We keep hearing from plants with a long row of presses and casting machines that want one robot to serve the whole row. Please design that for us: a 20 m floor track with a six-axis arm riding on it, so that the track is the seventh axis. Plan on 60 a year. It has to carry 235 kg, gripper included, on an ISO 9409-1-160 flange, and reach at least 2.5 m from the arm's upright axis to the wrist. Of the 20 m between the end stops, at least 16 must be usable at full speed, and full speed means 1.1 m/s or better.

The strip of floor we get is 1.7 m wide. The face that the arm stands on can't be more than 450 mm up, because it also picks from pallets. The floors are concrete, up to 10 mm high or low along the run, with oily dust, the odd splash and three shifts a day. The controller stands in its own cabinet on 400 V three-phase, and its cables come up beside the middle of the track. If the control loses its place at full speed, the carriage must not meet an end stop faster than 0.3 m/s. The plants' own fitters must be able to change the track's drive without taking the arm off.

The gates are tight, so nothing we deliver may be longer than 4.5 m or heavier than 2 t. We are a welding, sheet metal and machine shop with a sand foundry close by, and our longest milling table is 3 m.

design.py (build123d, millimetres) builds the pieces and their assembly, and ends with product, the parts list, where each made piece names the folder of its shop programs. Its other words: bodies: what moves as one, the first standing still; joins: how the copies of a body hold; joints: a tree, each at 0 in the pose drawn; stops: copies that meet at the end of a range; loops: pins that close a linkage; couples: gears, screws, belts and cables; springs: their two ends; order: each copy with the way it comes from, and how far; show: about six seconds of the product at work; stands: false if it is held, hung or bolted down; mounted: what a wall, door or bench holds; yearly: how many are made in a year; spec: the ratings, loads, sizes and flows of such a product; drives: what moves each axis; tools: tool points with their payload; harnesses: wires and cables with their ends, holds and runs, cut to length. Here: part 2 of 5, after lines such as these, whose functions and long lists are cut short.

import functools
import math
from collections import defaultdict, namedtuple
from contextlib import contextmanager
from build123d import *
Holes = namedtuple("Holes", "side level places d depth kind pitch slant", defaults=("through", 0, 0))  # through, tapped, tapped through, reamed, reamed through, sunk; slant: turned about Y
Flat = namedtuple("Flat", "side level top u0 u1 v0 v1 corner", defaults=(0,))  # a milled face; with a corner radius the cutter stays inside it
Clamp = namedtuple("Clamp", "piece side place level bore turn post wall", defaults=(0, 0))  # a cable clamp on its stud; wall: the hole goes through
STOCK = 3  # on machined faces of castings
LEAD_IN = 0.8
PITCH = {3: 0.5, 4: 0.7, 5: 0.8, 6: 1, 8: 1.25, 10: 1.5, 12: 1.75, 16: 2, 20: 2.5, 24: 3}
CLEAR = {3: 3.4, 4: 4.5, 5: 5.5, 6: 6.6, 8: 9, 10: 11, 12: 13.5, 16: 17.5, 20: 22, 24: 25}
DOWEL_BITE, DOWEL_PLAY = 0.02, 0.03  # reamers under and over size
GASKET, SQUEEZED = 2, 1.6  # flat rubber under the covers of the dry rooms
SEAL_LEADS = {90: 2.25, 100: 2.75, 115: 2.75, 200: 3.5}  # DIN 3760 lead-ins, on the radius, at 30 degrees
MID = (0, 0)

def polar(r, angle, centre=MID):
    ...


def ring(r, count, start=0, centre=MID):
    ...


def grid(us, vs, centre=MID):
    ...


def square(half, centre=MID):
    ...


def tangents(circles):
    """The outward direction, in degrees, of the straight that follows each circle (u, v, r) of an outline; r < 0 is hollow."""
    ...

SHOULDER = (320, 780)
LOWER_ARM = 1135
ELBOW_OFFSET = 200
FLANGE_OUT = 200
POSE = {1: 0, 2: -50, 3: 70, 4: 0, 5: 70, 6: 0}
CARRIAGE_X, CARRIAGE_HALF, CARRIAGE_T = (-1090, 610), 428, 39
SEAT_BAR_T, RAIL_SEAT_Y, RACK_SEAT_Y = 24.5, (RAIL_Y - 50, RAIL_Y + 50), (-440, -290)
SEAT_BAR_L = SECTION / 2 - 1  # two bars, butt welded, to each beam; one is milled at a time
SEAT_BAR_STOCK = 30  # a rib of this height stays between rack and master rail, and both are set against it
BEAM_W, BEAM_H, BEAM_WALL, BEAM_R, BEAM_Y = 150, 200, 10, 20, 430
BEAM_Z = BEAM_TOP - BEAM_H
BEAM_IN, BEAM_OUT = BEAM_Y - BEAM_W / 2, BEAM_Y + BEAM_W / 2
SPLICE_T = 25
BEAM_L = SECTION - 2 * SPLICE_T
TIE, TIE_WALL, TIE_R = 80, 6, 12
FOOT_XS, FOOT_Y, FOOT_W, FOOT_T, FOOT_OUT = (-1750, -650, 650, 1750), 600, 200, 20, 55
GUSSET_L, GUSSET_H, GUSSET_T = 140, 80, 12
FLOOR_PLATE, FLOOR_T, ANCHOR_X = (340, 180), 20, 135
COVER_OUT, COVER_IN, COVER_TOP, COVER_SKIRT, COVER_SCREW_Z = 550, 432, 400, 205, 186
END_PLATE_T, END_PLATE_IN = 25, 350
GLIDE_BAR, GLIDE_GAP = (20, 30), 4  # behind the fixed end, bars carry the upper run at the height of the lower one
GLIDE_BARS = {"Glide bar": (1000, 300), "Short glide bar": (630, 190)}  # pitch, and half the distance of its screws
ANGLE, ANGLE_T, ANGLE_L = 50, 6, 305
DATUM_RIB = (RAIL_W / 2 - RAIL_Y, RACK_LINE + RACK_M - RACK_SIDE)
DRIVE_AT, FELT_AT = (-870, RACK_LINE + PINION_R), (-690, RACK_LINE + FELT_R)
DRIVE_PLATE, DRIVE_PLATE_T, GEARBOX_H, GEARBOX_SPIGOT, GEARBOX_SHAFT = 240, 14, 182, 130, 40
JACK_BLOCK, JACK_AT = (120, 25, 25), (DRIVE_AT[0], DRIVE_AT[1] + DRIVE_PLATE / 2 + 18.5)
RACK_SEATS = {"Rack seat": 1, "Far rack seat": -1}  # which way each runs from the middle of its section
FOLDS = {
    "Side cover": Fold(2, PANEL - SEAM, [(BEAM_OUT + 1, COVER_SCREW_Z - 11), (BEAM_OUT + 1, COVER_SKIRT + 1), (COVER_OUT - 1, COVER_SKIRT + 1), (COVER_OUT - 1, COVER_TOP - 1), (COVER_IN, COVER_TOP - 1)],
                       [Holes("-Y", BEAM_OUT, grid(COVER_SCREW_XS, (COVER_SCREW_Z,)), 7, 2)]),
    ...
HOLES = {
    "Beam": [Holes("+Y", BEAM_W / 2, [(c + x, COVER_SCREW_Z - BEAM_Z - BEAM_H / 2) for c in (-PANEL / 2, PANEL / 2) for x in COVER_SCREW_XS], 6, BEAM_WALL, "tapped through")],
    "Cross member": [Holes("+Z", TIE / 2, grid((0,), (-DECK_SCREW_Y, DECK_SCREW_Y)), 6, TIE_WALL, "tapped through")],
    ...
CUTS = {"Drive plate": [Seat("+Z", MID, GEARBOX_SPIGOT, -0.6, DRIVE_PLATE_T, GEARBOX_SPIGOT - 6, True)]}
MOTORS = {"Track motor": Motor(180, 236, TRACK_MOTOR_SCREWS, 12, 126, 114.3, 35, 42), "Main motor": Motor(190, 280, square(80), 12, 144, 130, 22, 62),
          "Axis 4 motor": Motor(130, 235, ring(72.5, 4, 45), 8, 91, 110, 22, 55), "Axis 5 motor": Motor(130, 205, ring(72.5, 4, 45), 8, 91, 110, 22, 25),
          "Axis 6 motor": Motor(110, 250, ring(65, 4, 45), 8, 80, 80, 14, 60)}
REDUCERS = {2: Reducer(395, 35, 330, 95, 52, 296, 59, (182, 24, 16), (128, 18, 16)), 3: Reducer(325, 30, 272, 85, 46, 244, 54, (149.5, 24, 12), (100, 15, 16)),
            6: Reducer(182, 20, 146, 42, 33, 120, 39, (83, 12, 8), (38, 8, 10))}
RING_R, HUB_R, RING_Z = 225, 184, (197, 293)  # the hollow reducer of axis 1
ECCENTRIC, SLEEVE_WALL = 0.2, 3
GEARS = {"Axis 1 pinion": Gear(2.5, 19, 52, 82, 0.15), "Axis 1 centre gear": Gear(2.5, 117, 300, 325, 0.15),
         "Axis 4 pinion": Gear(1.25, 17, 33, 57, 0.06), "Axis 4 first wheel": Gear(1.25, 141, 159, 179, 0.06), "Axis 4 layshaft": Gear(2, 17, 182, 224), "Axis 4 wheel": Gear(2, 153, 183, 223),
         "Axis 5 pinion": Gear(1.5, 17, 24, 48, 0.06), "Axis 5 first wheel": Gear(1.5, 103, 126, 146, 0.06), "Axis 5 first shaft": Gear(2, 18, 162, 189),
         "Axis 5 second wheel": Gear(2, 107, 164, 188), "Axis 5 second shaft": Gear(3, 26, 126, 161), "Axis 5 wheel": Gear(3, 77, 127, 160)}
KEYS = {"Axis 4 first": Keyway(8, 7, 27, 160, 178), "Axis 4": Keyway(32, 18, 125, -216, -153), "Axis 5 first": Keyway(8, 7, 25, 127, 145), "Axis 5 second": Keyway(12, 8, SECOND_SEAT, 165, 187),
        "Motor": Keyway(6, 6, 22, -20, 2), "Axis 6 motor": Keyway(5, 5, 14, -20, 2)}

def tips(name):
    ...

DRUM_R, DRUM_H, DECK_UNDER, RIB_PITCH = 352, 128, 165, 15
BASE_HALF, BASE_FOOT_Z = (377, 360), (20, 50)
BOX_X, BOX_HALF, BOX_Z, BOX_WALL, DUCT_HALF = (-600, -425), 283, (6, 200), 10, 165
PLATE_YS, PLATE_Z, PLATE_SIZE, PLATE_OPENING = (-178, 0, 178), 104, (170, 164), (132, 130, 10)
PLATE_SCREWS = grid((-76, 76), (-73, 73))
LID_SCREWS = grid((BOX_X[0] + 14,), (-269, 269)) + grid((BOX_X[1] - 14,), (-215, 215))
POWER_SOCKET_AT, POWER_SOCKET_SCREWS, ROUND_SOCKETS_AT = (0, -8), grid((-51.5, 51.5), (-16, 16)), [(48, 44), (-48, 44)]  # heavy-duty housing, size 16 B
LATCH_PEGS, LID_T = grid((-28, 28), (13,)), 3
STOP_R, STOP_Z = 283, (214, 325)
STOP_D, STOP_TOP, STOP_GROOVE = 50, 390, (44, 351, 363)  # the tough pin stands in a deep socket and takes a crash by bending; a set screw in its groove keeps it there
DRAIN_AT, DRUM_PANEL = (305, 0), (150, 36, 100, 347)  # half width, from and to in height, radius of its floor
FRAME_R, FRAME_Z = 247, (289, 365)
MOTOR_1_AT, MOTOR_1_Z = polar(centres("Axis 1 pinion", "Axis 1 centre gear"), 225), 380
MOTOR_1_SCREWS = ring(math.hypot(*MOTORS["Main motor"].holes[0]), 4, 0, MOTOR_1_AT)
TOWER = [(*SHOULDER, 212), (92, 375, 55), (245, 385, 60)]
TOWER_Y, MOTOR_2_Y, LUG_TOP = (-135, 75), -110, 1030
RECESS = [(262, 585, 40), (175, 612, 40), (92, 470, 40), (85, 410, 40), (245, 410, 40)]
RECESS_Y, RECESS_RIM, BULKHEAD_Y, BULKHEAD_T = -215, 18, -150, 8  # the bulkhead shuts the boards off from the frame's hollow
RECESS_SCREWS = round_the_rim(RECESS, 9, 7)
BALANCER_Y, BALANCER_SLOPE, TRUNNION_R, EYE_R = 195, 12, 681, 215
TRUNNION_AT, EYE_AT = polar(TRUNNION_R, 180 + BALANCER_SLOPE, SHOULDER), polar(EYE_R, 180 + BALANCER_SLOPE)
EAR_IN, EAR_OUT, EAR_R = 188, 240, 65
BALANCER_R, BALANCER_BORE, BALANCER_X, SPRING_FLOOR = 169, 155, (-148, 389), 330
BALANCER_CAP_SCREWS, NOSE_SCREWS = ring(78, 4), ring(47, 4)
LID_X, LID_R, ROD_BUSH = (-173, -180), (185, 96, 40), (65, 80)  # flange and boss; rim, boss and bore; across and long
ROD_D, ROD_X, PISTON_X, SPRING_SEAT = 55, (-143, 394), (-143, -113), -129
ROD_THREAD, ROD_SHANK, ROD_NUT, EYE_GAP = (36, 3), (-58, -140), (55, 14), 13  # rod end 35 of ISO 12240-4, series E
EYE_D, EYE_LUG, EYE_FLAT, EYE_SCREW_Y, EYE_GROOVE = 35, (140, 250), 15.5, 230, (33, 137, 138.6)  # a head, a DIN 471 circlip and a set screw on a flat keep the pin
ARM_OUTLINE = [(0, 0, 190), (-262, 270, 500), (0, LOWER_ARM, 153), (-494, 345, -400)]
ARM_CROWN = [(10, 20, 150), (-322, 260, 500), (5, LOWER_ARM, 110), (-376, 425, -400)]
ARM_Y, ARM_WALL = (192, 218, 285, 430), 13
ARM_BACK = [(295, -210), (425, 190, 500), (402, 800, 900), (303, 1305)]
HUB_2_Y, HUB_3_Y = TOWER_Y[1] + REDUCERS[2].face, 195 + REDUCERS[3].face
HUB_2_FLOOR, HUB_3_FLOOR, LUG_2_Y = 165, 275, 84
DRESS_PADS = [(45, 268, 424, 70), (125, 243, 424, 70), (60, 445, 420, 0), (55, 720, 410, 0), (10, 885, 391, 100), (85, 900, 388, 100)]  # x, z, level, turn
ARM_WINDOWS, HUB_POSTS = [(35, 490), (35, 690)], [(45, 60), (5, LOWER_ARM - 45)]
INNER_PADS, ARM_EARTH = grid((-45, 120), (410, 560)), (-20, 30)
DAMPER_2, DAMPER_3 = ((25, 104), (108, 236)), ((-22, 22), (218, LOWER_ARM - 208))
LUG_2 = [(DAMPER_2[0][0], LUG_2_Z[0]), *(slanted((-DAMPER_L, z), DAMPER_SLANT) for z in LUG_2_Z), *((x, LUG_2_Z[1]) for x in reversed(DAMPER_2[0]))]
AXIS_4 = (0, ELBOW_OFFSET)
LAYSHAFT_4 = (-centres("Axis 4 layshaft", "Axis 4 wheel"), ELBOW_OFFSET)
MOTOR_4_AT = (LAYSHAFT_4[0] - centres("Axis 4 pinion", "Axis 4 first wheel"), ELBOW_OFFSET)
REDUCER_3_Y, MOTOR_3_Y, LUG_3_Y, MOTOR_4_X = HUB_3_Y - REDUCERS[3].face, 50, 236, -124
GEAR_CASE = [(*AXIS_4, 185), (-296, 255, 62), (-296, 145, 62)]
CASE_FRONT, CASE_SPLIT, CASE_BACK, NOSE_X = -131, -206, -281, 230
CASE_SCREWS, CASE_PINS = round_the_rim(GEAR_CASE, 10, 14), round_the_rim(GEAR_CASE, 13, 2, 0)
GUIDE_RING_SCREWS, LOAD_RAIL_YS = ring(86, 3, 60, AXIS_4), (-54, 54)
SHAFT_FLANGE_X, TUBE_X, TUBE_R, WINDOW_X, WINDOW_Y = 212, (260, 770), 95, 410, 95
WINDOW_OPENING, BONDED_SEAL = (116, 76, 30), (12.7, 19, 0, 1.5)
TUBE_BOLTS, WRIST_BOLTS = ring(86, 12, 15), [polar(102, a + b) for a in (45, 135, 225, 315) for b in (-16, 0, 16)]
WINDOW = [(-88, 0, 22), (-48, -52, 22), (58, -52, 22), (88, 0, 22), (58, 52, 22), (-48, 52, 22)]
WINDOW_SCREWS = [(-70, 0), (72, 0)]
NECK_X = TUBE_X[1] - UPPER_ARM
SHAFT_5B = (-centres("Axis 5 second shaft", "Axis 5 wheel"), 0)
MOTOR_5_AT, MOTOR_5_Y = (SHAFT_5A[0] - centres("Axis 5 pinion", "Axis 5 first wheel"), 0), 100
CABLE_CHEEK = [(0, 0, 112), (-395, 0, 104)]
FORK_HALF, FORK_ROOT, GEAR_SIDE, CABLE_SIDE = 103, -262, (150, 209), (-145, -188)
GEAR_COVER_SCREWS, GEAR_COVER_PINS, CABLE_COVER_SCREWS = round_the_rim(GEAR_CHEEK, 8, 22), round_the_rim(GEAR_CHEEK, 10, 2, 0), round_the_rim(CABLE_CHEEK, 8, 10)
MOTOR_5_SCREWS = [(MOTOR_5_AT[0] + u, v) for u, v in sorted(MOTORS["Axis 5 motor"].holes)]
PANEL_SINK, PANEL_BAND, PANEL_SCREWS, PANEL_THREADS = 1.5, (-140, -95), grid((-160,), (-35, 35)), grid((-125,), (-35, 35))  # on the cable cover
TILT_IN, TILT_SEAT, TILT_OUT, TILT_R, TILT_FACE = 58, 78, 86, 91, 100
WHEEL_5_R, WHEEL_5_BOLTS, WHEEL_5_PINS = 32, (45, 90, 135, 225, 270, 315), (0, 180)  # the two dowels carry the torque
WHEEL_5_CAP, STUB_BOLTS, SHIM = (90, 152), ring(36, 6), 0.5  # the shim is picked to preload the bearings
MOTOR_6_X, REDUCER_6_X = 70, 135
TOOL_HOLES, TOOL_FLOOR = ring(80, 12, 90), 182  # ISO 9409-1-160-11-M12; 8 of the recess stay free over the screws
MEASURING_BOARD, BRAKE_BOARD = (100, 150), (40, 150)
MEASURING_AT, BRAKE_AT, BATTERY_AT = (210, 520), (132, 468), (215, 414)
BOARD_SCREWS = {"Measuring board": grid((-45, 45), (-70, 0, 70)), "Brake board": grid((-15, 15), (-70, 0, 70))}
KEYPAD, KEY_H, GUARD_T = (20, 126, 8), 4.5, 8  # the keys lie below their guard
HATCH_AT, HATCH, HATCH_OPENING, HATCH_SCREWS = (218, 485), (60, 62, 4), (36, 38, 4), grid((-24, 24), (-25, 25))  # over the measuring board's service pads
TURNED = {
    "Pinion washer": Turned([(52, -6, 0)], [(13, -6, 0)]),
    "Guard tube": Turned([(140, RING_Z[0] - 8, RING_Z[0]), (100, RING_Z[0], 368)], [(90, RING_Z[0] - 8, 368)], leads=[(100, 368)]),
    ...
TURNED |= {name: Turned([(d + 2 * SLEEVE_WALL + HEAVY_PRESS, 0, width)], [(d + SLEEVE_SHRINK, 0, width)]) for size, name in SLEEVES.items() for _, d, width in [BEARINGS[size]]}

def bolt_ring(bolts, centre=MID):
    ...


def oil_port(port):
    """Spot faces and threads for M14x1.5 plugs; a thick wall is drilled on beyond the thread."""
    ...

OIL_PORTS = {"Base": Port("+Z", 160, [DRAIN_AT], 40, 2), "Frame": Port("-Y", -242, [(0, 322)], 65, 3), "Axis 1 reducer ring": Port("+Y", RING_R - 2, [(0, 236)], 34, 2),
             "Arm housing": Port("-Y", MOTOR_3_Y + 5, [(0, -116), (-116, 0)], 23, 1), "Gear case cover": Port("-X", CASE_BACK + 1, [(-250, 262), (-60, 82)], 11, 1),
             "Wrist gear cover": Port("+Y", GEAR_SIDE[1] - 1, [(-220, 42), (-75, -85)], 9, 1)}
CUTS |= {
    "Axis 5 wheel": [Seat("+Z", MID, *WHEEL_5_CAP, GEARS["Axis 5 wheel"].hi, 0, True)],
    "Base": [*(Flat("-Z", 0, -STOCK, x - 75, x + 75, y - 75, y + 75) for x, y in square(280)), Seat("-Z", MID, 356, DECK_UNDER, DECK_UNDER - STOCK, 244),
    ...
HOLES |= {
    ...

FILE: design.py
    "Arm tube": [Holes("-X", TUBE_X[0], TUBE_BOLTS, 12, 34, "tapped"), Holes("+X", TUBE_X[1], WRIST_BOLTS, CLEAR[12], 20),
                 *(Holes(side, s * WINDOW_Y, [(WINDOW_X + u, v) for u, v in WINDOW_SCREWS], 6, 14, "tapped through") for side, s in (("+Y", 1), ("-Y", -1)))],
    "Wrist housing": [Holes("-X", NECK_X, WRIST_BOLTS, 12, 31, "tapped"), Holes("+Y", GEAR_SIDE[0], GEAR_COVER_SCREWS, 8, 18, "tapped"), Holes("+Y", GEAR_SIDE[0], GEAR_COVER_PINS, 8 - DOWEL_BITE, 13, "reamed"),
                      Holes("-Y", CABLE_SIDE[0], CABLE_COVER_SCREWS, 8, 18, "tapped"), Holes("-Y", MOTOR_5_Y, MOTOR_5_SCREWS, 8, 20, "tapped through")],
    "Wrist gear cover": [Holes("-Y", GEAR_SIDE[0], GEAR_COVER_SCREWS, CLEAR[8], 55), Holes("+Y", GEAR_SIDE[1], GEAR_COVER_SCREWS, 19, 29, "sunk"), Holes("-Y", GEAR_SIDE[0], GEAR_COVER_PINS, 8 + DOWEL_PLAY, 14, "reamed")],
    "Wrist cable cover": [Holes("+Y", CABLE_SIDE[0], CABLE_COVER_SCREWS, CLEAR[8], 40), Holes("-Y", CABLE_SIDE[1], CABLE_COVER_SCREWS, 19, 33, "sunk")],
    "Tilt housing": [TILT_TAPS := Holes("+Y", TILT_SEAT, [polar(WHEEL_5_R, a) for a in WHEEL_5_BOLTS], 12, TILT_SEAT - TILT_IN, "tapped through"),
                     TILT_PINS := Holes("+Y", TILT_SEAT, [polar(WHEEL_5_R, a) for a in WHEEL_5_PINS], 16 + DOWEL_PLAY, TILT_SEAT - TILT_IN + 1, "reamed through"),
                     Holes("-Y", -TILT_SEAT, STUB_BOLTS, 8, TILT_SEAT - TILT_IN, "tapped through"),
                     Holes("+X", TILT_FACE, bolt_ring(REDUCERS[6].case_bolts), 8, 18, "tapped")],
    "Axis 5 wheel": [Holes("+Z", WHEEL_5_CAP[1], WHEEL_5_HOLES := [polar(WHEEL_5_R, a + POSE[5]) for a in WHEEL_5_BOLTS], CLEAR[12], WHEEL_5_CAP[1] - TILT_SEAT), Holes("+Z", WHEEL_5_CAP[1], WHEEL_5_HOLES, 20, 13, "sunk"),
                     Holes("-Z", TILT_SEAT, [polar(WHEEL_5_R, a + POSE[5]) for a in WHEEL_5_PINS], 16 - DOWEL_BITE, 23, "reamed")],
    "Wrist stub": [Holes("+Z", 133, STUB_BOLTS, CLEAR[8], 133 - TILT_SEAT)],
    "Axis 6 adapter": [Holes("+Z", REDUCER_6_X, bolt_ring(REDUCERS[6].case_bolts), CLEAR[8], REDUCER_6_X - TILT_FACE), Holes("-Z", MOTOR_6_X, MOTORS["Axis 6 motor"].holes, 8, 20, "tapped through")],
    "Tool flange": [Holes("+Z", TOOL_FLOOR, bolt_ring(REDUCERS[6].output_bolts), CLEAR[10], 8), Holes("+Z", FLANGE_OUT, TOOL_HOLES[1:], 12, 22, "tapped through"), Holes("+Z", FLANGE_OUT, TOOL_HOLES[:1], 12, 15, "reamed")],
}
HOLES |= {f"Axis {n} reducer output": [Holes("+Z", r.face, bolt_ring(r.output_bolts), r.output_bolts[2], 2.2 * r.output_bolts[2], "tapped")] for n, r in REDUCERS.items()}
HOLES |= {name: HOLES.get(name, []) + oil_port(port) for name, port in OIL_PORTS.items()}

# Mastering: with an axis at zero, a two-pin gauge drops into the reamed seats on both sides of it
GAUGE_D, GAUGE_DEPTH, GAUGE_2_X = 6, 8, 36
GAUGE_SEATS = {"Base": [("-Y", -350, (0, 112))], "Frame": [("-Y", -246, (0, 348)), ("+Z", LUG_TOP, (SHOULDER[0] + GAUGE_2_X, 42))],
               "Lower arm": [("+Z", 264, (GAUGE_2_X, 100)), ("-X", -153, (ARM_Y[2], LOWER_ARM))], "Arm housing": [("-X", -165, (180, 0)), ("+Y", 128, (200, ELBOW_OFFSET))],
               "Axis 4 shaft": [("+X", 108, (0, 247))], "Wrist housing": [("+Z", 112, (0, -120))], "Tilt housing": [("+Z", TILT_R, (85, 0))], "Tool flange": [("+Y", 100, (0, 189))]}
for piece, seats in GAUGE_SEATS.items():
    HOLES[piece] += [Holes(side, level, [place], GAUGE_D, GAUGE_DEPTH, "reamed") for side, level, place in seats]

# Threads for the user's equipment
FRAME_PADS = [((-185, 405), 38), ((-125, 405), 38), ((-185, 465), 44)]  # place and level
SPARE_THREADS = {"Frame": [Holes("+Y", BALANCER_Y + EAR_OUT + STOCK, [(-300, 505), (-250, 485), (-285, 440)], 12, 20, "tapped"), *(Holes("-X", level, [place], 8, 10, "tapped") for place, level in FRAME_PADS)],
                 "Lower arm": [Holes("+X", 214, grid((258, 282), (690,)), 6, 8, "tapped"), Holes("-Y", ARM_Y[0] - 18, INNER_PADS, 8, 12, "tapped")],
                 "Arm housing": [Holes("+Y", 129, grid((-13, 13), (-15, 15), (190, 272)), 6, 8, "tapped"), Holes("+Z", 350, grid((-110, 95), LOAD_RAIL_YS), 12, 18, "tapped")],
                 "Wrist gear cover": [Holes("+Y", GEAR_SIDE[1], square(38, SHAFT_5B), 4, 5, "tapped")],
                 "Wrist cable cover": [Holes("-Y", CABLE_SIDE[1] + PANEL_SINK, PANEL_SCREWS, 8, 12, "tapped through"), Holes("-Y", CABLE_SIDE[1], PANEL_THREADS, 5, 7, "tapped")]}
for piece, threads in SPARE_THREADS.items():
    HOLES[piece] += threads

# The two castings that carry motor cables and no motor are earthed at a screw, on bare metal
EARTH_SCREWS, LUG_T = {"Base": ("+Z", (-490, 215), BOX_Z[0] + BOX_WALL), "Lower arm": ("+Y", ARM_EARTH, HUB_2_FLOOR)}, 1.5
for piece, (side, place, level) in EARTH_SCREWS.items():
    HOLES[piece].append(Holes(side, level, [place], 6, BOX_WALL, "tapped through" if piece == "Base" else "tapped"))

# Cable clamps
CLAMP_LIFT, CLAMP_STUD = 16, 12
HOSE_CLAMPS = {1: [(-759, -250, -70)], 2: [(-740, 215, 60)], 3: [(-455, -217, 85)], 4: [(-455, 217, -85)],
               5: [(-300, -110, 20), (-20, -180, 15), (195, -265, 35)], 6: [(-300, 110, -20), (-20, 180, -15), (195, 265, -35)]}  # x, y, turn on the way to each guide block
CLAMPS = {"drive": Clamp("Carriage", "+Z", (-1060, -60), 0, 13, 90), "corner": Clamp("Carriage", "+Z", (-1060, 260), 0, 13, 90), "resolver": Clamp("Carriage", "+Z", (-1020, -60), 0, 7, 90),
          "switch": Clamp("Carriage", "-Z", (-560, 140), -CARRIAGE_T, 6, 0), "switch lead": Clamp("Carriage", "-Z", (-365, 18), -CARRIAGE_T, 6, -25),
          **{f"hose {k}{tag}": Clamp("Carriage", "-Z", (x, y), -CARRIAGE_T, 4, turn) for k, stops in HOSE_CLAMPS.items() for tag, (x, y, turn) in zip("abc", stops)},
          "box": Clamp("Base", "+Z", (-455, 95), BOX_Z[0] + BOX_WALL, 33, -30, 60, BOX_WALL),
          "column": Clamp("Frame", "-X", (14, 405), 38, 33, 90), "tower": Clamp("Frame", "+Z", (165, 110), 440, 28, 90), "recess": Clamp("Frame", "-X", (-178, 560), 84, 12, 45),
          "lower hub": Clamp("Lower arm", "+Y", HUB_POSTS[0], HUB_2_FLOOR, 28, 90, 140), "upper hub": Clamp("Lower arm", "+Y", HUB_POSTS[1], HUB_3_FLOOR, 28, 90, 20),
          "over nose": Clamp("Arm housing", "+Z", (190, 105), 322, 28, 90), "beside nose": Clamp("Arm housing", "-Y", (185, ELBOW_OFFSET), -134, 28, 90),
          "gear case": Clamp("Arm housing", "-Z", (-176, -296), 78, 18, 0), "neck": Clamp("Wrist housing", "+Z", (-548, 0), -86, 18, 0, 60, 22)}
for clamp in CLAMPS.values():
    HOLES[clamp.piece].append(Holes(clamp.side, clamp.level, [clamp.place], 8, clamp.wall or CLAMP_STUD + 3, "tapped through" if clamp.wall else "tapped"))


# ---- Sketches and features
CUT, KEEP = Mode.SUBTRACT, Mode.INTERSECT


def spot(axis, place, level):
    u, v = place[:2]
    return {"X": (level, u, v), "Y": (u, level, v), "Z": (u, v, level)}[axis[-1]]


def way(side):
    return spot(side, MID, -1 if side[0] == "-" else 1)


def across(axis, level):
    """The sketch plane across an axis."""
    return {"X": Plane.YZ.offset(level), "Y": Plane.XZ.offset(-level), "Z": Plane.XY.offset(level)}[axis[-1]]


def facing(side, place=MID, level=0):
    """A place whose z points out of that side."""
    return Plane(spot(side, place, level), x_dir=(0, 1, 0) if side[-1] == "X" else (1, 0, 0), z_dir=way(side)).location


def path(corners, radius=0, closed=True):
    """Lines through corners (u, v) or (u, v, radius), with arcs at the rounded ones."""
    points, legs = [Vector(c[0], c[1]) for c in corners], []
    for k, (c, p) in enumerate(zip(corners, points)):
        r = c[2] if len(c) > 2 else radius
        if not r or not closed and k in (0, len(points) - 1):
            legs.append((p,))
            continue
        a, b = (points[k - 1] - p).normalized(), (points[(k + 1) % len(points)] - p).normalized()
        half = math.acos(a.dot(b)) / 2
        legs.append((p + a * (r / math.tan(half)), p + (a + b).normalized() * (r / math.sin(half) - r), p + b * (r / math.tan(half))))
    edges = []
    for k, leg in enumerate(legs):
        if len(leg) == 3:
            edges.append(Edge.make_three_point_arc(*leg))
        following = legs[(k + 1) % len(legs)][0]
        if (closed or k < len(legs) - 1) and (following - leg[-1]).length > 1e-6:
            edges.append(Edge.make_line(leg[-1], following))
    return edges


def polygon(corners, radius=0):
    return Face(Wire(path(corners, radius)))


def rectangle(u0, u1, v0, v1, radius=0):
    return polygon([(u0, v0), (u1, v0), (u1, v1), (u0, v1)], radius)


def centred(w, h, radius=0, centre=MID):
    return rectangle(centre[0] - w / 2, centre[0] + w / 2, centre[1] - h / 2, centre[1] + h / 2, radius)


def circle(d, centre=MID):
    return Face(Wire.make_circle(d / 2, Plane((centre[0], centre[1], 0))))


def hexagon(flats):
    return polygon(ring(flats / math.sqrt(3), 6))


def octagon(side, corner, radius=0):
    """A square whose corners are cut where u + v passes corner."""
    a, b = side / 2, corner - side / 2
    return polygon([(a, -b), (a, b), (b, a), (-b, a), (-a, b), (-a, -b), (-b, -a), (b, -a)], radius)


def sweeps(circles):
    """For each circle of an outline: the outward direction where its arc starts, and the arc's angle."""
    ways = tangents(circles)
    return [(ways[k - 1], (ways[k] - ways[k - 1]) % 360 - 360 * (c[2] < 0)) for k, c in enumerate(circles)]


def outline(circles, inset=0):
    """Arcs on the circles (u, v, r), anticlockwise, joined by their tangents."""
    arcs = [[polar(c[2] - inset, start + sweep * f, c) for f in (0, 0.5, 1)] for c, (start, sweep) in zip(circles, sweeps(circles))]
    return Face(Wire([e for a, b in zip(arcs, [*arcs[1:], arcs[0]]) for e in (Edge.make_three_point_arc(*a), Edge.make_line(a[2], b[0]))]))


def tooth_outline(m, z, backlash, angle=20, height=None):
    """Involute teeth, the first on +u; backlash in modules."""
    height, r = height or m, m * z / 2
    base, tip, root = r * math.cos(math.radians(angle)), r + height, r - 1.25 * height
    involute = lambda at: math.tan(a := math.acos(min(base / at, 1))) - a
    half = lambda at: math.degrees((math.pi / 2 - backlash) / z + involute(r) - involute(at))
    low = max(base, root)
    radii, edges = (low, (low + tip) / 2, tip), []
    for k in range(z):
        mid = 360 * k / z
        up, down = ([polar(at, mid + s * half(at)) for at in radii] for s in (-1, 1))
        feet = [polar(root, mid - half(low)), polar(root, mid + half(low)), polar(root, mid + 360 / z - half(low))]
        edges += [Edge.make_line(feet[0], up[0])] if low > root else []
        edges += [Edge.make_three_point_arc(*up), Edge.make_line(up[2], down[2]), Edge.make_three_point_arc(*down[::-1])]
        edges += [Edge.make_line(down[0], feet[1])] if low > root else []
        edges.append(Edge.make_line(feet[1], feet[2]))
    return Face(Wire(edges))


def extruded(axis, sketches, start, end, mode=Mode.ADD):
    sketches = sketches if isinstance(sketches, list) else [sketches]
    extrude([across(axis, min(start, end)) * s for s in sketches], abs(end - start), dir=way(axis[-1]), mode=mode)


def revolved(axis, corners, centre=MID, mode=Mode.ADD):
    """Corners (radius, level) or (radius, level, fillet) turned about an axis."""
    along, origin = Vector(way(axis)), spot(axis, centre, 0)
    outward = Vector(1, 0, 0) if axis == "Z" else Vector(0, 0, -1)
    revolve(Plane(origin, x_dir=outward, z_dir=outward.cross(along)) * polygon(corners), Axis(origin, along), mode=mode)


def lofted(axis, sections, mode=Mode.ADD, ruled=True):
    loft([across(axis, level) * sketch for level, sketch in sections], ruled=ruled, mode=mode)


def boss(axis, centre, d, root, top, mode=Mode.ADD):
    """A round pad with draft and a rounded edge."""
    revolved(axis, [(0, root), (d / 2 + 0.05 * abs(top - root), root), (d / 2, top, 2), (0, top)], centre, mode)


def contoured(axis, circles, profile, mode=Mode.ADD):
    """A cast body: the edge profile, corners (inset, level) or (inset, level, fillet), swept round an outline."""
    sign = -1 if axis == "Y" else 1
    edges, faces = path([(-p[0], sign * p[1], *p[2:]) for p in profile], closed=False), []
    stand = lambda c, angle: Pos(c[0], c[1]) * Rot(0, 0, angle) * Pos(c[2], 0) * Rot(90, 0, 0)
    for c, nxt, (start, sweep) in zip(circles, [*circles[1:], circles[0]], sweeps(circles)):
        straight = Vector(polar(nxt[2], start + sweep, nxt)) - Vector(polar(c[2], start + sweep, c))
        for edge in edges:
            faces.append(Face.revolve(stand(c, start + min(sweep, 0)) * edge, abs(sweep), Axis((c[0], c[1], 0), (0, 0, 1))))
            faces.append(Face.extrude(stand(c, start + sweep) * edge, straight))
    faces += [Pos(0, 0, sign * p[1]) * outline(circles, p[0]) for p in (profile[0], profile[-1])]
    add(across(axis, 0) * Solid(Shell(faces)).fix(), mode=mode)


def pitch_of(holes):
    return holes.pitch or PITCH[holes.d]


def drilled(groups):
    """Holes; a blind thread has its tap drill three pitches deeper."""
    tools = []
    for h in groups:
        r, corners = h.d / 2, [(0, 0), (h.d / 2, 0), (h.d / 2, -h.depth), (0, -h.depth)]
        if h.kind == "tapped":
            core, end = round(h.d - pitch_of(h) + 1e-6, 1) / 2, h.depth + 3 * pitch_of(h)
            corners[3:] = [(core, -h.depth), (core, -end), (0, -end - 0.6 * core)]
        elif h.kind == "reamed":
            corners[3:] = [(r - 0.25, -h.depth), (0, -h.depth - 0.6 * (r - 0.25))]
        tool = Solid.revolve(Plane.XZ * polygon(corners), 360, Axis.Z)
        tools += [Rot(0, h.slant, 0) * facing(h.side, p, h.level) * tool for p in h.places]
    if tools:
        add(tools, mode=CUT, clean=False)


def machined(name):
    """The milled faces, seats and holes of a piece."""
    tools = []
    for c in CUTS.get(name, ()):
        if isinstance(c, Flat):
            tools.append(Solid.extrude(across(c.side, c.level) * rectangle(c.u0, c.u1, c.v0, c.v1, c.corner), Vector(way(c.side)) * (abs(c.top - c.level) + 0.5)))
        else:
            r, depth = c.d / 2, abs(c.top - c.floor)
            mouth = [(r, -LEAD_IN), (r + LEAD_IN + 0.5, 0.5)] if c.fit else [(r, 0.5)]
            tools.append(facing(c.side, c.centre, c.top) * Solid.revolve(Plane.XZ * polygon([(0, -depth), (r, -depth), *mouth, (0, 0.5)]), 360, Axis.Z))
    if tools:
        add(tools, mode=CUT, clean=False)
    drilled(HOLES.get(name, ()))


def clamp_boss(name, root):
    c = CLAMPS[name]
    boss(c.side[1], c.place, 26, root, c.level)

def stepped(steps, inside=False, sharp=(), leads=()):
    """Corners (radius, z) along the steps of a turned face, with a lead-in on each edge that stands out, but for those at the sharp levels."""
    s, corners = (-1 if inside else 1), []
    for k, (d, lo, hi) in enumerate(steps):
        for j, level, inward in ((k - 1, lo, 1), (k + 1, hi, -1)):
            rise = s * (d - steps[j][0]) / 2 if 0 <= j < len(steps) else 9
            drop = length = 0 if rise <= 0 or level in sharp else min(0.5, rise / 2)
            if (round(d), level) in leads:
                drop = SEAL_LEADS[round(d)]
                length = drop / math.tan(math.radians(30))
            corners += [(d / 2 - s * drop, level), (d / 2, level + inward * length)][::inward] if drop else [(d / 2, level)]
    return corners


def grooves(name):
    steps = TURNED[name].outside
    return [b for a, b, c in zip(steps, steps[1:], steps[2:]) if b[0] < min(a[0], c[0])]


def outer_profile(name):
    """Gear teeth and grooves keep their edges; a thread's relief doesn't."""
    t = TURNED[name]
    sharp = ([tips(name)] if name in GEARS else []) + ([] if t.threads else grooves(name))
    return stepped(t.outside, sharp=[level for _, *ends in sharp for level in ends], leads=t.leads)


def turned(name):
    t = TURNED[name]
    bore = stepped(t.inside, inside=True) if t.inside else [(0, t.outside[0][1]), (0, t.outside[-1][2])]
    revolved("Z", outer_profile(name) + bore[::-1])


def hobbed(name):
    g = GEARS[name]
    extruded("Z", Face(Wire.make_circle(tips(name)[0] / 2 + 2), [tooth_outline(g.m, g.z, g.thinned / g.m, height=g.m - 0.005).outer_wire()]), g.lo, g.hi, CUT)


def key_outline(k, play=0):
    return outline([(0, k.lo + k.w / 2, k.w / 2), (0, k.hi - k.w / 2, k.w / 2)], play)


def key_floor(k):
    return k.d / 2 - 0.6 * k.h


def key_roof(k):
    return key_floor(k) + k.h + 0.3


def key_seat(k):
    extruded("X", key_outline(k), key_floor(k), k.d / 2 + 1, CUT)


def key_groove(k, lo, hi):
    extruded("Z", rectangle(0, key_roof(k), -k.w / 2, k.w / 2), lo, hi, CUT)


def folded(name):
    """Sheet of one thickness, bent at an inside radius of one thickness."""
    f, sides = FOLDS[name], []
    points = [Vector(*c) for c in f.corners]
    runs = [(b - a).normalized() for a, b in zip(points, points[1:])]
    for s in (1, -1):
        side = []
        for k, p in enumerate(points):
            a, b = runs[max(k - 1, 0)], runs[min(k, len(runs) - 1)]
            shift = Vector(-(a + b).Y, (a + b).X) * (s * f.t / 2 / (1 + a.dot(b)))
            turn = a.cross(b).Z
            side.append(((p + shift).X, (p + shift).Y, 0 if abs(turn) < 1e-9 else f.t if turn * s > 0 else 2 * f.t))
        sides += side[::s]
    extruded("X", polygon(sides), -f.length / 2, f.length / 2)
    for window in f.windows:
        extruded("Z", centred(*window), 0, f.t, CUT)
    drilled(f.holes)


# ---- Bed and carriage
def make_beam():
    with BuildPart() as beam:
        with BuildSketch(Plane.YZ):
            RectangleRounded(BEAM_W, BEAM_H, BEAM_R)
            RectangleRounded(BEAM_W - 2 * BEAM_WALL, BEAM_H - 2 * BEAM_WALL, BEAM_R - BEAM_WALL, mode=CUT)
        extrude(amount=BEAM_L / 2, both=True)
        machined("Beam")
    return beam.part


def make_cross_member():
    with BuildPart() as member:
        with BuildSketch(Plane.XZ):
            RectangleRounded(TIE, TIE, TIE_R)
            RectangleRounded(TIE - 2 * TIE_WALL, TIE - 2 * TIE_WALL, TIE_R - TIE_WALL, mode=CUT)
        extrude(amount=BEAM_IN, both=True)
        machined("Cross member")
    return member.part


def seat_bar(name, section):
    with BuildPart() as bar:
        extruded("X", section, 0, RACK_SEATS.get(name, 1) * SEAT_BAR_L)
        machined(name)
    return bar.part


def rack_seat(name):
    return seat_bar(name, [rectangle(*RACK_SEAT_Y, 0, SEAT_BAR_T), rectangle(*DATUM_RIB, 0, SEAT_BAR_STOCK)])


def make_rail_seat():
    return seat_bar("Rail seat", rectangle(*RAIL_SEAT_Y, 0, SEAT_BAR_T))


def make_rack_seat():
    return rack_seat("Rack seat")


def make_far_rack_seat():
    return rack_seat("Far rack seat")


def plate(name, sketch, lo, hi):
    with BuildPart() as piece:
        extruded("Z", sketch, lo, hi)
        machined(name)
    return piece.part


def splice_plate(name):
    w, h, ear = BEAM_W / 2, BEAM_H / 2, 135
    return plate(name, polygon([(-w, -h), (ear, -h, 10), (ear, 15, 10), (w, 15), (w, h), (-w, h), (-w, 70), (-ear - 5, 70, 10), (-ear - 5, 0, 10), (-w, 0)]), -SPLICE_T / 2, SPLICE_T / 2)


def make_splice_flange():
    return splice_plate("Splice flange")


def make_mating_flange():
    return splice_plate("Mating flange")


def make_beam_cap():
    return plate("Beam cap", centred(BEAM_W, BEAM_H, 10), -SPLICE_T / 2, SPLICE_T / 2)


def make_foot_plate():
    return plate("Foot plate", rectangle(-FOOT_W / 2, FOOT_W / 2, BEAM_Y - FOOT_Y, FOOT_OUT, 10), 0, FOOT_T)


def make_gusset():
    return plate("Gusset", polygon([(0, 0), (GUSSET_L, 0), (GUSSET_L, 8), (8, GUSSET_H), (0, GUSSET_H)]), -GUSSET_T / 2, GUSSET_T / 2)


def make_floor_plate():
    return plate("Floor plate", centred(*FLOOR_PLATE, 20, (0, FOOT_OUT + 10 - FLOOR_PLATE[1] / 2)), 0, FLOOR_T)


def make_end_plate():
    return plate("End plate", polygon([(END_PLATE_IN, BEAM_Z - 8), (BEAM_OUT + 10, BEAM_Z - 8), (BEAM_OUT + 10, COVER_SKIRT), (COVER_OUT, COVER_SKIRT), (COVER_OUT, COVER_TOP), (END_PLATE_IN, COVER_TOP)], 5), -END_PLATE_T / 2, END_PLATE_T / 2)


def make_carriage():
    return plate("Carriage", rectangle(*CARRIAGE_X, -CARRIAGE_HALF, CARRIAGE_HALF, 6).cut(circle(200, DRIVE_AT)), -CARRIAGE_T, 0)


def make_drive_plate():
    return plate("Drive plate", centred(DRIVE_PLATE, DRIVE_PLATE, 10), 0, DRIVE_PLATE_T)


def make_jack_block():
    return plate("Jack block", centred(*JACK_BLOCK[:2]), 0, JACK_BLOCK[2])


def make_trough_bracket():
    a, t = ANGLE / 2, ANGLE_T
    with BuildPart() as bracket:
        extruded("Y", polygon([(-a, 0), (-a, ANGLE), (t - a, ANGLE), (t - a, t), (a, t), (a, 0)]), 0, ANGLE_L)
        machined("Trough bracket")
    return bracket.part


def bent_sheet(name):
    with BuildPart() as sheet:
        folded(name)
    return sheet.part


def make_side_cover():
    return bent_sheet("Side cover")


def make_deck():
    return bent_sheet("Deck")


def make_end_deck():
    return bent_sheet("End deck")


def make_trough():
    return bent_sheet("Trough")


def make_glide_trough():
    return bent_sheet("Glide trough")


def glide_bar(name):
    with BuildPart() as bar:
        Box(GLIDE_BARS[name][0] - GLIDE_GAP, *GLIDE_BAR)
        machined(name)
    return bar.part


def make_glide_bar():
    return glide_bar("Glide bar")


def make_short_glide_bar():
    return glide_bar("Short glide bar")


def make_feed_trough():
    return bent_sheet("Feed trough")


def make_tow_arm():
    return bent_sheet("Tow arm")


def make_pump_stand():
    return bent_sheet("Pump stand")


def make_switch_cam():
    return bent_sheet("Switch cam")


def make_creep_cam():
    return bent_sheet("Creep cam")


# ---- Lids and plates of the arm
def pierced(sketch, places, d):
    return sketch.cut(*(circle(d, p) for p in places))


def make_box_lid():
    return plate("Box lid", pierced(box_outline(back=27), LID_SCREWS, CLEAR[6]), 0, LID_T)


def make_blank_plate():
    return plate("Blank plate", pierced(centred(*PLATE_SIZE, 8), PLATE_SCREWS, CLEAR[6]), 0, LID_T)


def make_connector_plate():
    sketch = pierced(centred(*PLATE_SIZE, 8), PLATE_SCREWS, CLEAR[6]).cut(centred(35, 86, 3, POWER_SOCKET_AT))
    sketch = pierced(sketch, [(v, POWER_SOCKET_AT[1] + u) for u, v in POWER_SOCKET_SCREWS], CLEAR[4])
    return plate("Connector plate", pierced(sketch, ROUND_SOCKETS_AT, 20.4), 0, LID_T)


def board_posts():
    return [(at[0] + u, at[1] + v) for at, name in ((MEASURING_AT, "Measuring board"), (BRAKE_AT, "Brake board")) for u, v in BOARD_SCREWS[name]]


def make_recess_cover():
    sketch = pierced(pierced(outline(RECESS), RECESS_SCREWS, CLEAR[6]), board_posts(), CLEAR[3])
    return plate("Recess cover", sketch.cut(centred(12, 112, 5, BRAKE_AT), centred(*HATCH_OPENING, HATCH_AT)), 0, LID_T)


def make_window_plate():
    return plate("Window plate", pierced(polygon(WINDOW), WINDOW_SCREWS, CLEAR[6]), 0, LID_T)


def make_hatch():
    return plate("Hatch", pierced(centred(*HATCH), HATCH_SCREWS, CLEAR[3]), 0, LID_T)


def make_button_guard():
    return plate("Button guard", centred(*BRAKE_BOARD, 6).cut(centred(KEYPAD[0] + 1, KEYPAD[1] + 1, KEYPAD[2])), 0, GUARD_T)


def make_nose_plate():
    return plate("Nose plate", pierced(circle(118).cut(circle(ROD_D + 2)), NOSE_SCREWS, CLEAR[6]), 0, LID_T)


def gasket(rim, opening, screws, d):
    """As cut; its cover squeezes it to lie between z = 0 and SQUEEZED."""
    with BuildPart() as rubber:
        extruded("Z", pierced(rim.cut(opening), screws, CLEAR[d]), (SQUEEZED - GASKET) / 2, (SQUEEZED + GASKET) / 2)
    return rubber.part


def make_box_gasket():
    return gasket(box_outline(), box_opening(), LID_SCREWS, 6)


def make_plate_gasket():
    return gasket(centred(*PLATE_SIZE, 8), centred(*PLATE_OPENING), PLATE_SCREWS, 6)


def make_recess_gasket():
    return gasket(outline(RECESS), outline(RECESS, RECESS_RIM), RECESS_SCREWS, 6)


def make_hatch_gasket():
    return gasket(centred(*HATCH), centred(*HATCH_OPENING), HATCH_SCREWS, 3)


def make_window_gasket():
    return gasket(polygon(WINDOW), centred(*WINDOW_OPENING), WINDOW_SCREWS, 6)


def make_wrist_gasket():
    return gasket(outline(CABLE_CHEEK), outline(CABLE_CHEEK, 17), CABLE_COVER_SCREWS, 8)


# ---- Turned pieces and gears
def turned_piece(name, key=None):
    with BuildPart() as piece:
        turned(name)
        if name in GEARS:
            hobbed(name)
        if key and name.endswith("wheel"):
            key_groove(KEYS[key], *TURNED[name].inside[0][1:])
        elif key:
            key_seat(KEYS[key])
        machined(name)
    return piece.part


def make_pinion_washer():
    return turned_piece("Pinion washer")


def make_guard_tube():
    return turned_piece("Guard tube")


def make_stop_pin():
    return turned_piece("Stop pin")


def make_trunnion():
    return turned_piece("Trunnion")


def make_balancer_cap():
    return turned_piece("Balancer cap")


def make_eye_pin():
    return turned_piece("Eye pin")


def make_piston_rod():
    return turned_piece("Piston rod")


def make_piston():
    return turned_piece("Piston")


def make_axis_4_shaft():
    return turned_piece("Axis 4 shaft", key="Axis 4")


def make_preload_ring():
    return turned_piece("Preload ring")


def eccentric_sleeve(name):
    (bore, lo, hi), = TURNED[name].inside
    with BuildPart() as piece:
        revolved("Z", [(0, lo), *outer_profile(name), (0, hi)])
        extruded("Z", circle(bore, (0, ECCENTRIC)), lo, hi, CUT)
    return piece.part


def make_eccentric_sleeve():
    return eccentric_sleeve("Eccentric sleeve")


def make_small_eccentric_sleeve():
    return eccentric_sleeve("Small eccentric sleeve")


def make_guide_ring():
    return turned_piece("Guide ring")


def make_wrist_stub():
    return turned_piece("Wrist stub")


def make_axis_6_adapter():
    return turned_piece("Axis 6 adapter")


def make_tool_flange():
    return turned_piece("Tool flange")


def make_axis_1_pinion():
    return turned_piece("Axis 1 pinion", key="Motor")


def make_axis_4_pinion():
    return turned_piece("Axis 4 pinion", key="Motor")


def make_axis_5_pinion():
    return turned_piece("Axis 5 pinion", key="Motor")


def make_axis_4_layshaft():
    return turned_piece("Axis 4 layshaft", key="Axis 4 first")


def make_axis_5_first_shaft():
    return turned_piece("Axis 5 first shaft", key="Axis 5 first")


def make_axis_5_second_shaft():
    return turned_piece("Axis 5 second shaft", key="Axis 5 second")


def make_axis_4_first_wheel():
    return turned_piece("Axis 4 first wheel", key="Axis 4 first")


def make_axis_4_wheel():
    return turned_piece("Axis 4 wheel", key="Axis 4")


def make_axis_5_first_wheel():
    return turned_piece("Axis 5 first wheel", key="Axis 5 first")


def make_axis_5_second_wheel():
    return turned_piece("Axis 5 second wheel", key="Axis 5 second")


def make_axis_5_wheel():
    return turned_piece("Axis 5 wheel")


# ---- Arm castings, as poured and as machined
def box_outline(inset=0, back=0):
    x0, x1, y = BOX_X[0] + inset - back, BOX_X[1] - inset, BOX_HALF - inset
    return polygon([(x0, -y), (x1 - 45, -y), (x1, 48 - y), (x1, y - 48), (x1 - 45, y), (x0, y)], 6)


def box_opening():
    return pierced(box_outline(BOX_WALL), LID_SCREWS, 26)


@functools.cache
def base_casting():
    (x, y), (under, top), deck = BASE_HALF, BASE_FOOT_Z, RING_Z[0] + 4
    with BuildPart() as rib:
        lofted("Z", [(DRUM_H - 4, rectangle(230, 334, -17, 17, 4)), (deck - 8, rectangle(230, 312, -13, 13, 4))])
    with BuildPart() as foot:
        lofted("Z", [(z, polygon([(185, 255), (212 + d, y - d, 12), (x - 24, y - d, 10), (x - d, y - 24, 10), (x - d, 205 + d, 12), (265, 180)])) for z, d in ((under, 0), (top + STOCK, 1.5))])
        contoured("Z", [(*polar(400, 37.5), 36), (*polar(400, 52.5), 36)], [(1, -STOCK), (0, under + 2)])
        extruded("X", polygon([(262, under), (y - 6, under), (y - 6, top + 8, 6), (318, DRUM_H - 3, 14), (262, DRUM_H - 3)]), 188, 213)
        extruded("Y", polygon([(262, under), (x - 6, under), (x - 6, top + 8, 6), (330, DRUM_H - 3, 14), (262, DRUM_H - 3)]), 184, 209)
    with BuildPart() as base:
        revolved("Z", [(0, under - 4), (DRUM_R, under - 4), (DRUM_R - 3, DRUM_H, 8), (325, DRUM_H + 2, 10), (255, deck - 14, 10), (238, deck - 13), (236, deck, 2), (0, deck)])
        add([Rot(0, 0, s * RIB_PITCH * k) * rib.part for s in (1, -1) for k in range(1, 10)])
        other = foot.part.mirror(Plane.XZ)
        add([foot.part, other, Rot(0, 0, 180) * foot.part, Rot(0, 0, 180) * other])
        lofted("Z", [(BOX_Z[0], rectangle(BOX_X[1] - 5, -215, -DUCT_HALF - 6, DUCT_HALF + 6, 4)), (deck - 6, rectangle(BOX_X[1] - 5, -215, -DUCT_HALF, DUCT_HALF, 4))])
        extruded("Z", box_outline(), BOX_Z[0], BOX_Z[1] + STOCK)
        lofted("Z", [(deck - 8, rectangle(-322, -252, -23, 23, 6)), (260, rectangle(-318, -254, -20, 20, 6))])  # the stop of axis 1
        boss("Z", DRAIN_AT, 36, DRUM_H, OIL_PORTS["Base"].seat + OIL_PORTS["Base"].sink)
        half, low, high, floor = DRUM_PANEL
        extruded("Z", rectangle(-half, half, -DRUM_R - 1, -DRUM_R / 2).cut(circle(2 * floor)), low, high, CUT)
        revolved("Z", [(0, 0), (335, 0), (331, DRUM_H - 20, 20), (240, DECK_UNDER + 3, 20), (176, DECK_UNDER + 3), (173, DECK_UNDER - STOCK), (127, DECK_UNDER - STOCK), (124, DECK_UNDER + 3), (76, DECK_UNDER + 3, 6), (75, deck + 1), (0, deck + 1)], mode=CUT)
        extruded("Z", box_opening(), BOX_Z[0] + BOX_WALL, BOX_Z[1] + 9, CUT)
        extruded("X", rectangle(14 - DUCT_HALF, DUCT_HALF - 14, BOX_Z[0] + BOX_WALL + 2, DECK_UNDER, 12), BOX_X[1] - 20, -200, CUT)
        extruded("X", [centred(*PLATE_OPENING, (v, PLATE_Z)) for v in PLATE_YS], BOX_X[0] - 1, BOX_X[0] + BOX_WALL + 1, CUT)
    return base.part


def make_base():
    with BuildPart() as base:
        add(base_casting())
        machined("Base")
    return base.part


@functools.cache
def frame_casting():
    (low, high), (back, front) = FRAME_Z, TOWER_Y
    outer_ear, inner_ear = (BALANCER_Y + EAR_IN, BALANCER_Y + EAR_OUT + STOCK), (BALANCER_Y - EAR_OUT - STOCK, BALANCER_Y - EAR_IN)
    with BuildPart() as cradle:
        lofted("Z", [(low + 8, polygon([(-215, -35), (-25, -35), (120, 20), (120, 190), (-90, 330), (-215, 330)], 25)),
                     *((z, polygon([(-332, -54), (-25, -54), (215, 40), (215, 175), (-85, 444), (-332, 444)], 25)) for z in (high + 4, high + 12))])
        lofted("Z", [(low + 28, polygon([(-205, 25), (100, 25), (100, 175), (-95, 310), (-205, 310)], 20)), (high + 13, polygon([(-290, 25), (170, 25), (170, 165), (-95, 378), (-290, 378)], 20))], CUT)
    with BuildPart() as hollow:
        section = lambda wall: polygon([(35 + wall, high + 2), (304 - 1.2 * wall, high + 2), (488 - 1.2 * wall, 650), (95 + wall, 720)], 15)
        lofted("Y", [(back + 16, section(56)), (-5, section(19)), (front - 16, section(16))])
        extruded("Y", polygon([(88, 392), (239, 392), (275, 570), (150, 610), (100, 500)], 18), BULKHEAD_Y + BULKHEAD_T, back + 20)
        revolved("Y", [(0, back), (172, back), (200, 0), (200, front), (0, front)], SHOULDER, CUT)
        extruded("Y", polygon([(310, 620), (310, 450), (435, 630)]), back, -72, CUT)
        extruded("X", circle(30, CLAMPS["column"].place), 30, 66, CUT)
        extruded("Y", outline(RECESS, RECESS_RIM), RECESS_Y - 9, BULKHEAD_Y)  # board recess
        extruded("Y", circle(100, (165, 472)), 20, front + 9)  # cable ways
        extruded("X", rectangle(-55, 45, 435, 560, 30), 20, 130)
    with BuildPart() as frame:
        revolved("Z", [(0, low), (FRAME_R - 6, low, 3), (FRAME_R, high, 8), (0, high)])
        add(cradle.part)
        contoured("Y", TOWER, [(52, back), (42, back, 9), (0, 5, 120), (0, front + STOCK)])
        contoured("Y", RECESS, [(0, RECESS_Y - STOCK), (-4, -70)])
        for (y0, y1), feet in ((outer_ear, (-298, -160)), (inner_ear, (-300, -270))):
            contoured("Y", [(*TRUNNION_AT, EAR_R), (feet[0], high + 16, 25), (feet[1], high + 16, 25)], [(9, y0), (0, y0, 8), (0, y1, 8), (9, y1)])
        lofted("Y", [(40, polygon([(215, 335), (285, 345), (522, 618), (496, 640), (255, 392)], 8)), (185, polygon([(130, 330), (195, 338), (335, 425), (318, 447), (170, 385)], 8))])  # front web
        for corners in ([polar(195, 157), polar(258, 157), polar(252, 166), polar(195, 195)], [polar(195, -30), polar(260, -30), polar(256, -39), polar(195, -62)]):  # lugs for the dampers
            extruded("Y", Pos(*SHOULDER) * polygon(corners, 5), 14, front - 2)
            extruded("Y", Pos(*SHOULDER) * polygon(corners, 5).cut(circle(414), circle(110, corners[-1])), front - 2, 126)
        lofted("Z", [(960, rectangle(255, 385, -50, 60, 10)), (LUG_TOP + STOCK, rectangle(275, 365, -35, 55, 10))])  # lifting lug
        extruded("Y", [circle(24, (SHOULDER[0], LUG_TOP - 22)), circle(52, TRUNNION_AT)], -60, outer_ear[1], CUT)
        boss("Z", MID, 132, high - 2, high + 14)
        contoured("Z", [(*p, 20) for p in MOTOR_1_SCREWS], [(0, MOTOR_1_Z - 45), (1, MOTOR_1_Z + STOCK)])
        add(hollow.part, mode=CUT)
        boss("Z", (STOP_R, 0), 84, STOP_TOP + 20, STOP_Z[1] - 2)
        for name, root in (("column", 52), ("tower", high - 20), ("recess", 108)):
            clamp_boss(name, root)
        for place, level in FRAME_PADS:
            boss("X", place, 34, level + 18, level)
        revolved("Y", [(0, back - 1), (152, back - 1), (146, MOTOR_2_Y - STOCK, 5), (0, MOTOR_2_Y - STOCK)], SHOULDER, CUT)
        revolved("Y", [(0, back), (62, back), (62, MOTOR_2_Y + 28), (160, MOTOR_2_Y + 28, 20), (182, 10, 20), (168, 28), (168, 40), (162, 44), (162, front + 9), (0, front + 9)], SHOULDER, CUT)  # oil room
        revolved("Z", [(0, low - 1), (180, low - 1), (178, 335, 5), (54, 335), (54, high + 20), (0, high + 20)], mode=CUT)  # room for the centre gear
        revolved("Z", [(0, low - 1), (32, low - 1), (32, 352), (62, 360), (62, MOTOR_1_Z + 9), (0, MOTOR_1_Z + 9)], MOTOR_1_AT, CUT)
        extruded("Y", polygon([(325, 605), (325, 500), (405, 612)], 8), back - 1, -85, CUT)
    return frame.part


def make_frame():
    with BuildPart() as frame:
        add(frame_casting())
        machined("Frame")
    return frame.part


def lower_arm_body(wall):
    """The lower arm's outside, or with a wall the room in it."""
    inner, shoulder, widest, crown = ARM_Y
    with BuildPart() as body:
        lofted("Y", [(inner + wall, outline(ARM_OUTLINE, 26 + wall / 2)), (shoulder + wall / 2, outline(ARM_OUTLINE, 4 + wall)), (widest, outline(ARM_OUTLINE, wall)), (crown, outline(ARM_CROWN, 1.2 * wall))])
        fillet([e for e in body.edges() if e.bounding_box().size.Y < 0.1 and inner + wall + 1 < e.center().Y < crown - 1], 24)
        extruded("X", polygon([*((p[0] - wall, *p[1:]) for p in ARM_BACK), (500, 1305), (500, -210)]), -300, 300, CUT)
        revolved("Y", [(0, 150), (262 + wall, 150), (240 + wall, HUB_3_Y - 4 + wall, 6), (0, HUB_3_Y - 4 + wall)], (0, LOWER_ARM), CUT)
    return body.part


@functools.cache
def lower_arm_core():
    with BuildPart() as core:
        add(lower_arm_body(ARM_WALL))
        extruded("Y", [circle(334), circle(274, (0, LOWER_ARM))], 100, 500, CUT)
        extruded("Y", rectangle(-300, 300, 95, LOWER_ARM - 100), 100, 500, KEEP)
        extruded("Z", rectangle(-5, 110, 255, 365, 25), 60, 230)
        extruded("Z", rectangle(-45, 55, 284, 342, 20), LOWER_ARM - 190, LOWER_ARM - 80)
        extruded("Y", [outline([(x, z - 20, 30), (x, z + 20, 30)]) for x, z in ARM_WINDOWS], ARM_Y[0] - 30, ARM_Y[0] + 25)
    return core.part


@functools.cache
def lower_arm_casting():
    with BuildPart() as arm:
        add(lower_arm_body(0))
        revolved("Y", [(0, HUB_2_Y - 4), (178, HUB_2_Y - 4, 4), (182, 240), (0, 240)])
        extruded("Y", polygon([MID, polar(260, 135), (-300, 0), polar(300, 225), polar(260, 255)]).cut(circle(334)), BALANCER_Y - 33, BALANCER_Y + 33, CUT)  # way for the piston rod
        extruded("Y", outline([(*EYE_AT, 45), (*polar(130, 180 + BALANCER_SLOPE), 45)]), *EYE_LUG)
        extruded("Y", circle(150, EYE_AT).cut(circle(334)), BALANCER_Y - EYE_GAP, BALANCER_Y + EYE_GAP, CUT)
        extruded("Y", polygon(LUG_2, 5), LUG_2_Y - STOCK, ARM_Y[0] + 6)
        extruded("X", polygon([(100, 260), (ARM_Y[0] + 6, 260), (ARM_Y[0] + 6, 370)]), 50, 90)
        extruded("Y", rectangle(*DAMPER_3[0], LOWER_ARM - 262, LOWER_ARM - 182, 4), ARM_Y[0] + 2, HUB_3_Y)
        for place in INNER_PADS:  # pads for a dress pack
            boss("Y", place, 30, ARM_Y[0] + 4, ARM_Y[0] - 18)
        for x, z, y, along in DRESS_PADS:
            contoured("Y", [(*polar(15, along, (x, z)), 16), (*polar(-15, along, (x, z)), 16)], [(-1, y - 16), (1, y)])
        boss("Y", (115, 615), 28, 398, 414)
        lofted("X", [(195, centred(50, 70, 6, (270, 690))), (214, centred(44, 64, 6, (270, 690)))])
        revolved("Y", [(0, HUB_2_FLOOR + STOCK), (148, HUB_2_FLOOR + STOCK, 3), (154, 440), (0, 440)], mode=CUT)
        revolved("Y", [(0, HUB_3_FLOOR + STOCK), (120, HUB_3_FLOOR + STOCK, 3), (124, 440), (0, 440)], (0, LOWER_ARM), CUT)
        boss("Y", MID, 176, HUB_2_Y - 5, HUB_2_Y + 4, CUT)
        add(lower_arm_core(), mode=CUT)
    return arm.part


def make_lower_arm():
    with BuildPart() as arm:
        add(lower_arm_casting())
        machined("Lower arm")
    return arm.part


def balancer_shell(stock):
    r, (rear, nose), bore = BALANCER_R, BALANCER_X, ROD_BUSH[0] / 2 - stock
    with BuildPart() as shell:
        revolved("X", [(0, rear - stock), (184, rear - stock), (184, -116, 4), (r, -100, 10), (r, 338, 10), (142, 350, 4), (138, 362, 4), (104, 366, 4), (100, 380, 4), (62, 382, 4), (60, nose + stock), (0, nose + stock)])
        for s in (1, -1):
            contoured("Y", [(0, 0, 46), (-104, 0, 36)], [(-2, s * 150), (0, s * 180)])
            boss("Y", MID, 84, s * 170, s * (184 + STOCK))
        extruded("Y", polygon([(50, r - 6), (140, r - 6), (118, r + 32, 8), (72, r + 32, 8)]).cut(circle(20, (95, r + 14))), -9, 9)  # lifting eye
        revolved("X", [(0, rear - 9), (BALANCER_BORE, rear - 9), (BALANCER_BORE, SPRING_FLOOR, 6), (50, SPRING_FLOOR, 5), (48, 306), (bore, 306), (bore, nose - LEAD_IN), (bore + LEAD_IN, nose), (bore + LEAD_IN, nose + 9), (0, nose + 9)], mode=CUT)
    return shell.part


def make_balancer_housing():
    with BuildPart() as housing:
        add(balancer_shell(0))
        machined("Balancer housing")
    return housing.part


def balancer_lid_body(stock):
    inner, (flange, hub), (r, hub_r, bore) = BALANCER_X[0], LID_X, LID_R
    with BuildPart() as lid:
        revolved("X", [(bore, inner + stock), (r + stock / 25, inner + stock), (r - 1 - stock / 25, flange - stock), (hub_r + stock, flange - stock), (hub_r + 0.9 * stock, hub - stock), (bore + 1, hub - stock)])
    return lid.part


def make_balancer_lid():
    with BuildPart() as lid:
        add(balancer_lid_body(0))
        machined("Balancer lid")
    return lid.part

@functools.cache
def arm_housing_casting():
    with BuildPart() as oil_room:
        revolved("Y", [(0, MOTOR_3_Y + 28), (130, MOTOR_3_Y + 28, 3), (140, 105, 10), (140, 162), (133, 166), (133, REDUCER_3_Y + 9), (0, REDUCER_3_Y + 9)])
        extruded("X", circle(232, AXIS_4), -200, 200, CUT)
        extruded("Y", circle(124), MOTOR_3_Y - 9, MOTOR_3_Y + 30)
    with BuildPart() as shaft_room:
        revolved("X", [(0, -160), (87, -160), (87, -120), (82, -120), (82, -105), (108, -95, 10), (108, 140, 10), (87, 153), (87, 168), (92, 168), (92, 198), (103, 198), (103, 218), (112, 218), (112, 240), (0, 240)], AXIS_4)
        extruded("Z", rectangle(-200, 150, -150, 150), 0, 115, CUT)
    with BuildPart() as housing:
        revolved("X", [(0, -140), (123, -140), (123, 160, 8), (128, 168, 8), (128, NOSE_X - 6), (124, NOSE_X + STOCK), (0, NOSE_X + STOCK)], AXIS_4)
        extruded("Y", polygon([(-140, 0), (190, 0), (122, 102, 20), (-140, 102)]), -130, 130, CUT)  # room for motor 3
        extruded("Y", centred(196, 196, 24), MOTOR_3_Y - STOCK, MOTOR_3_Y + 6)
        revolved("Y", [(0, MOTOR_3_Y + 4), (150, MOTOR_3_Y + 4, 8), (165, 105, 40), (165, REDUCER_3_Y + STOCK), (0, REDUCER_3_Y + STOCK)])
        contoured("X", GEAR_CASE, [(0, CASE_SPLIT - STOCK), (1, -162, 20), (22, CASE_FRONT, 12), (40, CASE_FRONT)])
        boss("X", MOTOR_4_AT, 168, -150, MOTOR_4_X + STOCK)
        for y in LOAD_RAIL_YS:  # rails for extra loads
            lofted("Z", [(296, rectangle(-135, 150, y - 15, y + 15, 6)), (350, rectangle(-135, 118, y - 12, y + 12, 6))])
        extruded("Y", rectangle(166, 214, 222, 300, 5), 60, 129)  # calibration pad
        for corners in ([polar(150, 30), polar(226, 62), polar(232, 77), polar(150, 77)], [polar(150, -7), polar(232, -7), polar(228, 8), polar(150, 40)]):  # lugs for the dampers
            extruded("Y", polygon(corners, 6), 112, REDUCER_3_Y - 4)
            extruded("Y", polygon(corners, 6).cut(circle(346)), REDUCER_3_Y - 4, LUG_3_Y)
        for name, root in (("over nose", 290), ("beside nose", -120), ("gear case", 96)):
            clamp_boss(name, root)
        add(oil_room.part, mode=CUT)
        contoured("X", GEAR_CASE, [(26, CASE_SPLIT - 9), (27, -149, 5), (40, -149)], CUT)
        boss("X", AXIS_4, 208, -146, -152)
        boss("X", LAYSHAFT_4, 72, -146, -156 - STOCK)
        add(shaft_room.part, mode=CUT)
        extruded("X", circle(104, MOTOR_4_AT), -155, -110, CUT)
    return housing.part


def make_arm_housing():
    with BuildPart() as housing:
        add(arm_housing_casting())
        machined("Arm housing")
    return housing.part


@functools.cache
def gear_case_cover_casting():
    with BuildPart() as cover:
        contoured("X", GEAR_CASE, [(0, CASE_SPLIT + STOCK), (1.5, -258, 14), (22, CASE_BACK, 10), (40, CASE_BACK)])
        for place in CASE_SCREWS:
            revolved("X", [(0, CASE_SPLIT - 33), (10.5, CASE_SPLIT - 33), (11.8, CASE_BACK - 1), (0, CASE_BACK - 1)], place, CUT)
        contoured("X", GEAR_CASE, [(26, CASE_SPLIT + 9), (28, CASE_BACK + 12, 12), (45, CASE_BACK + 12)], CUT)
        boss("X", AXIS_4, 204, CASE_BACK + 2, -286 - STOCK)
        boss("X", AXIS_4, 196, CASE_BACK + 10, -260)
        boss("X", LAYSHAFT_4, 76, CASE_BACK + 10, -227 + STOCK)
        revolved("X", [(0, -255), (61, -255), (62, -295), (0, -295)], AXIS_4, CUT)
    return cover.part


def make_gear_case_cover():
    with BuildPart() as cover:
        add(gear_case_cover_casting())
        machined("Gear case cover")
    return cover.part
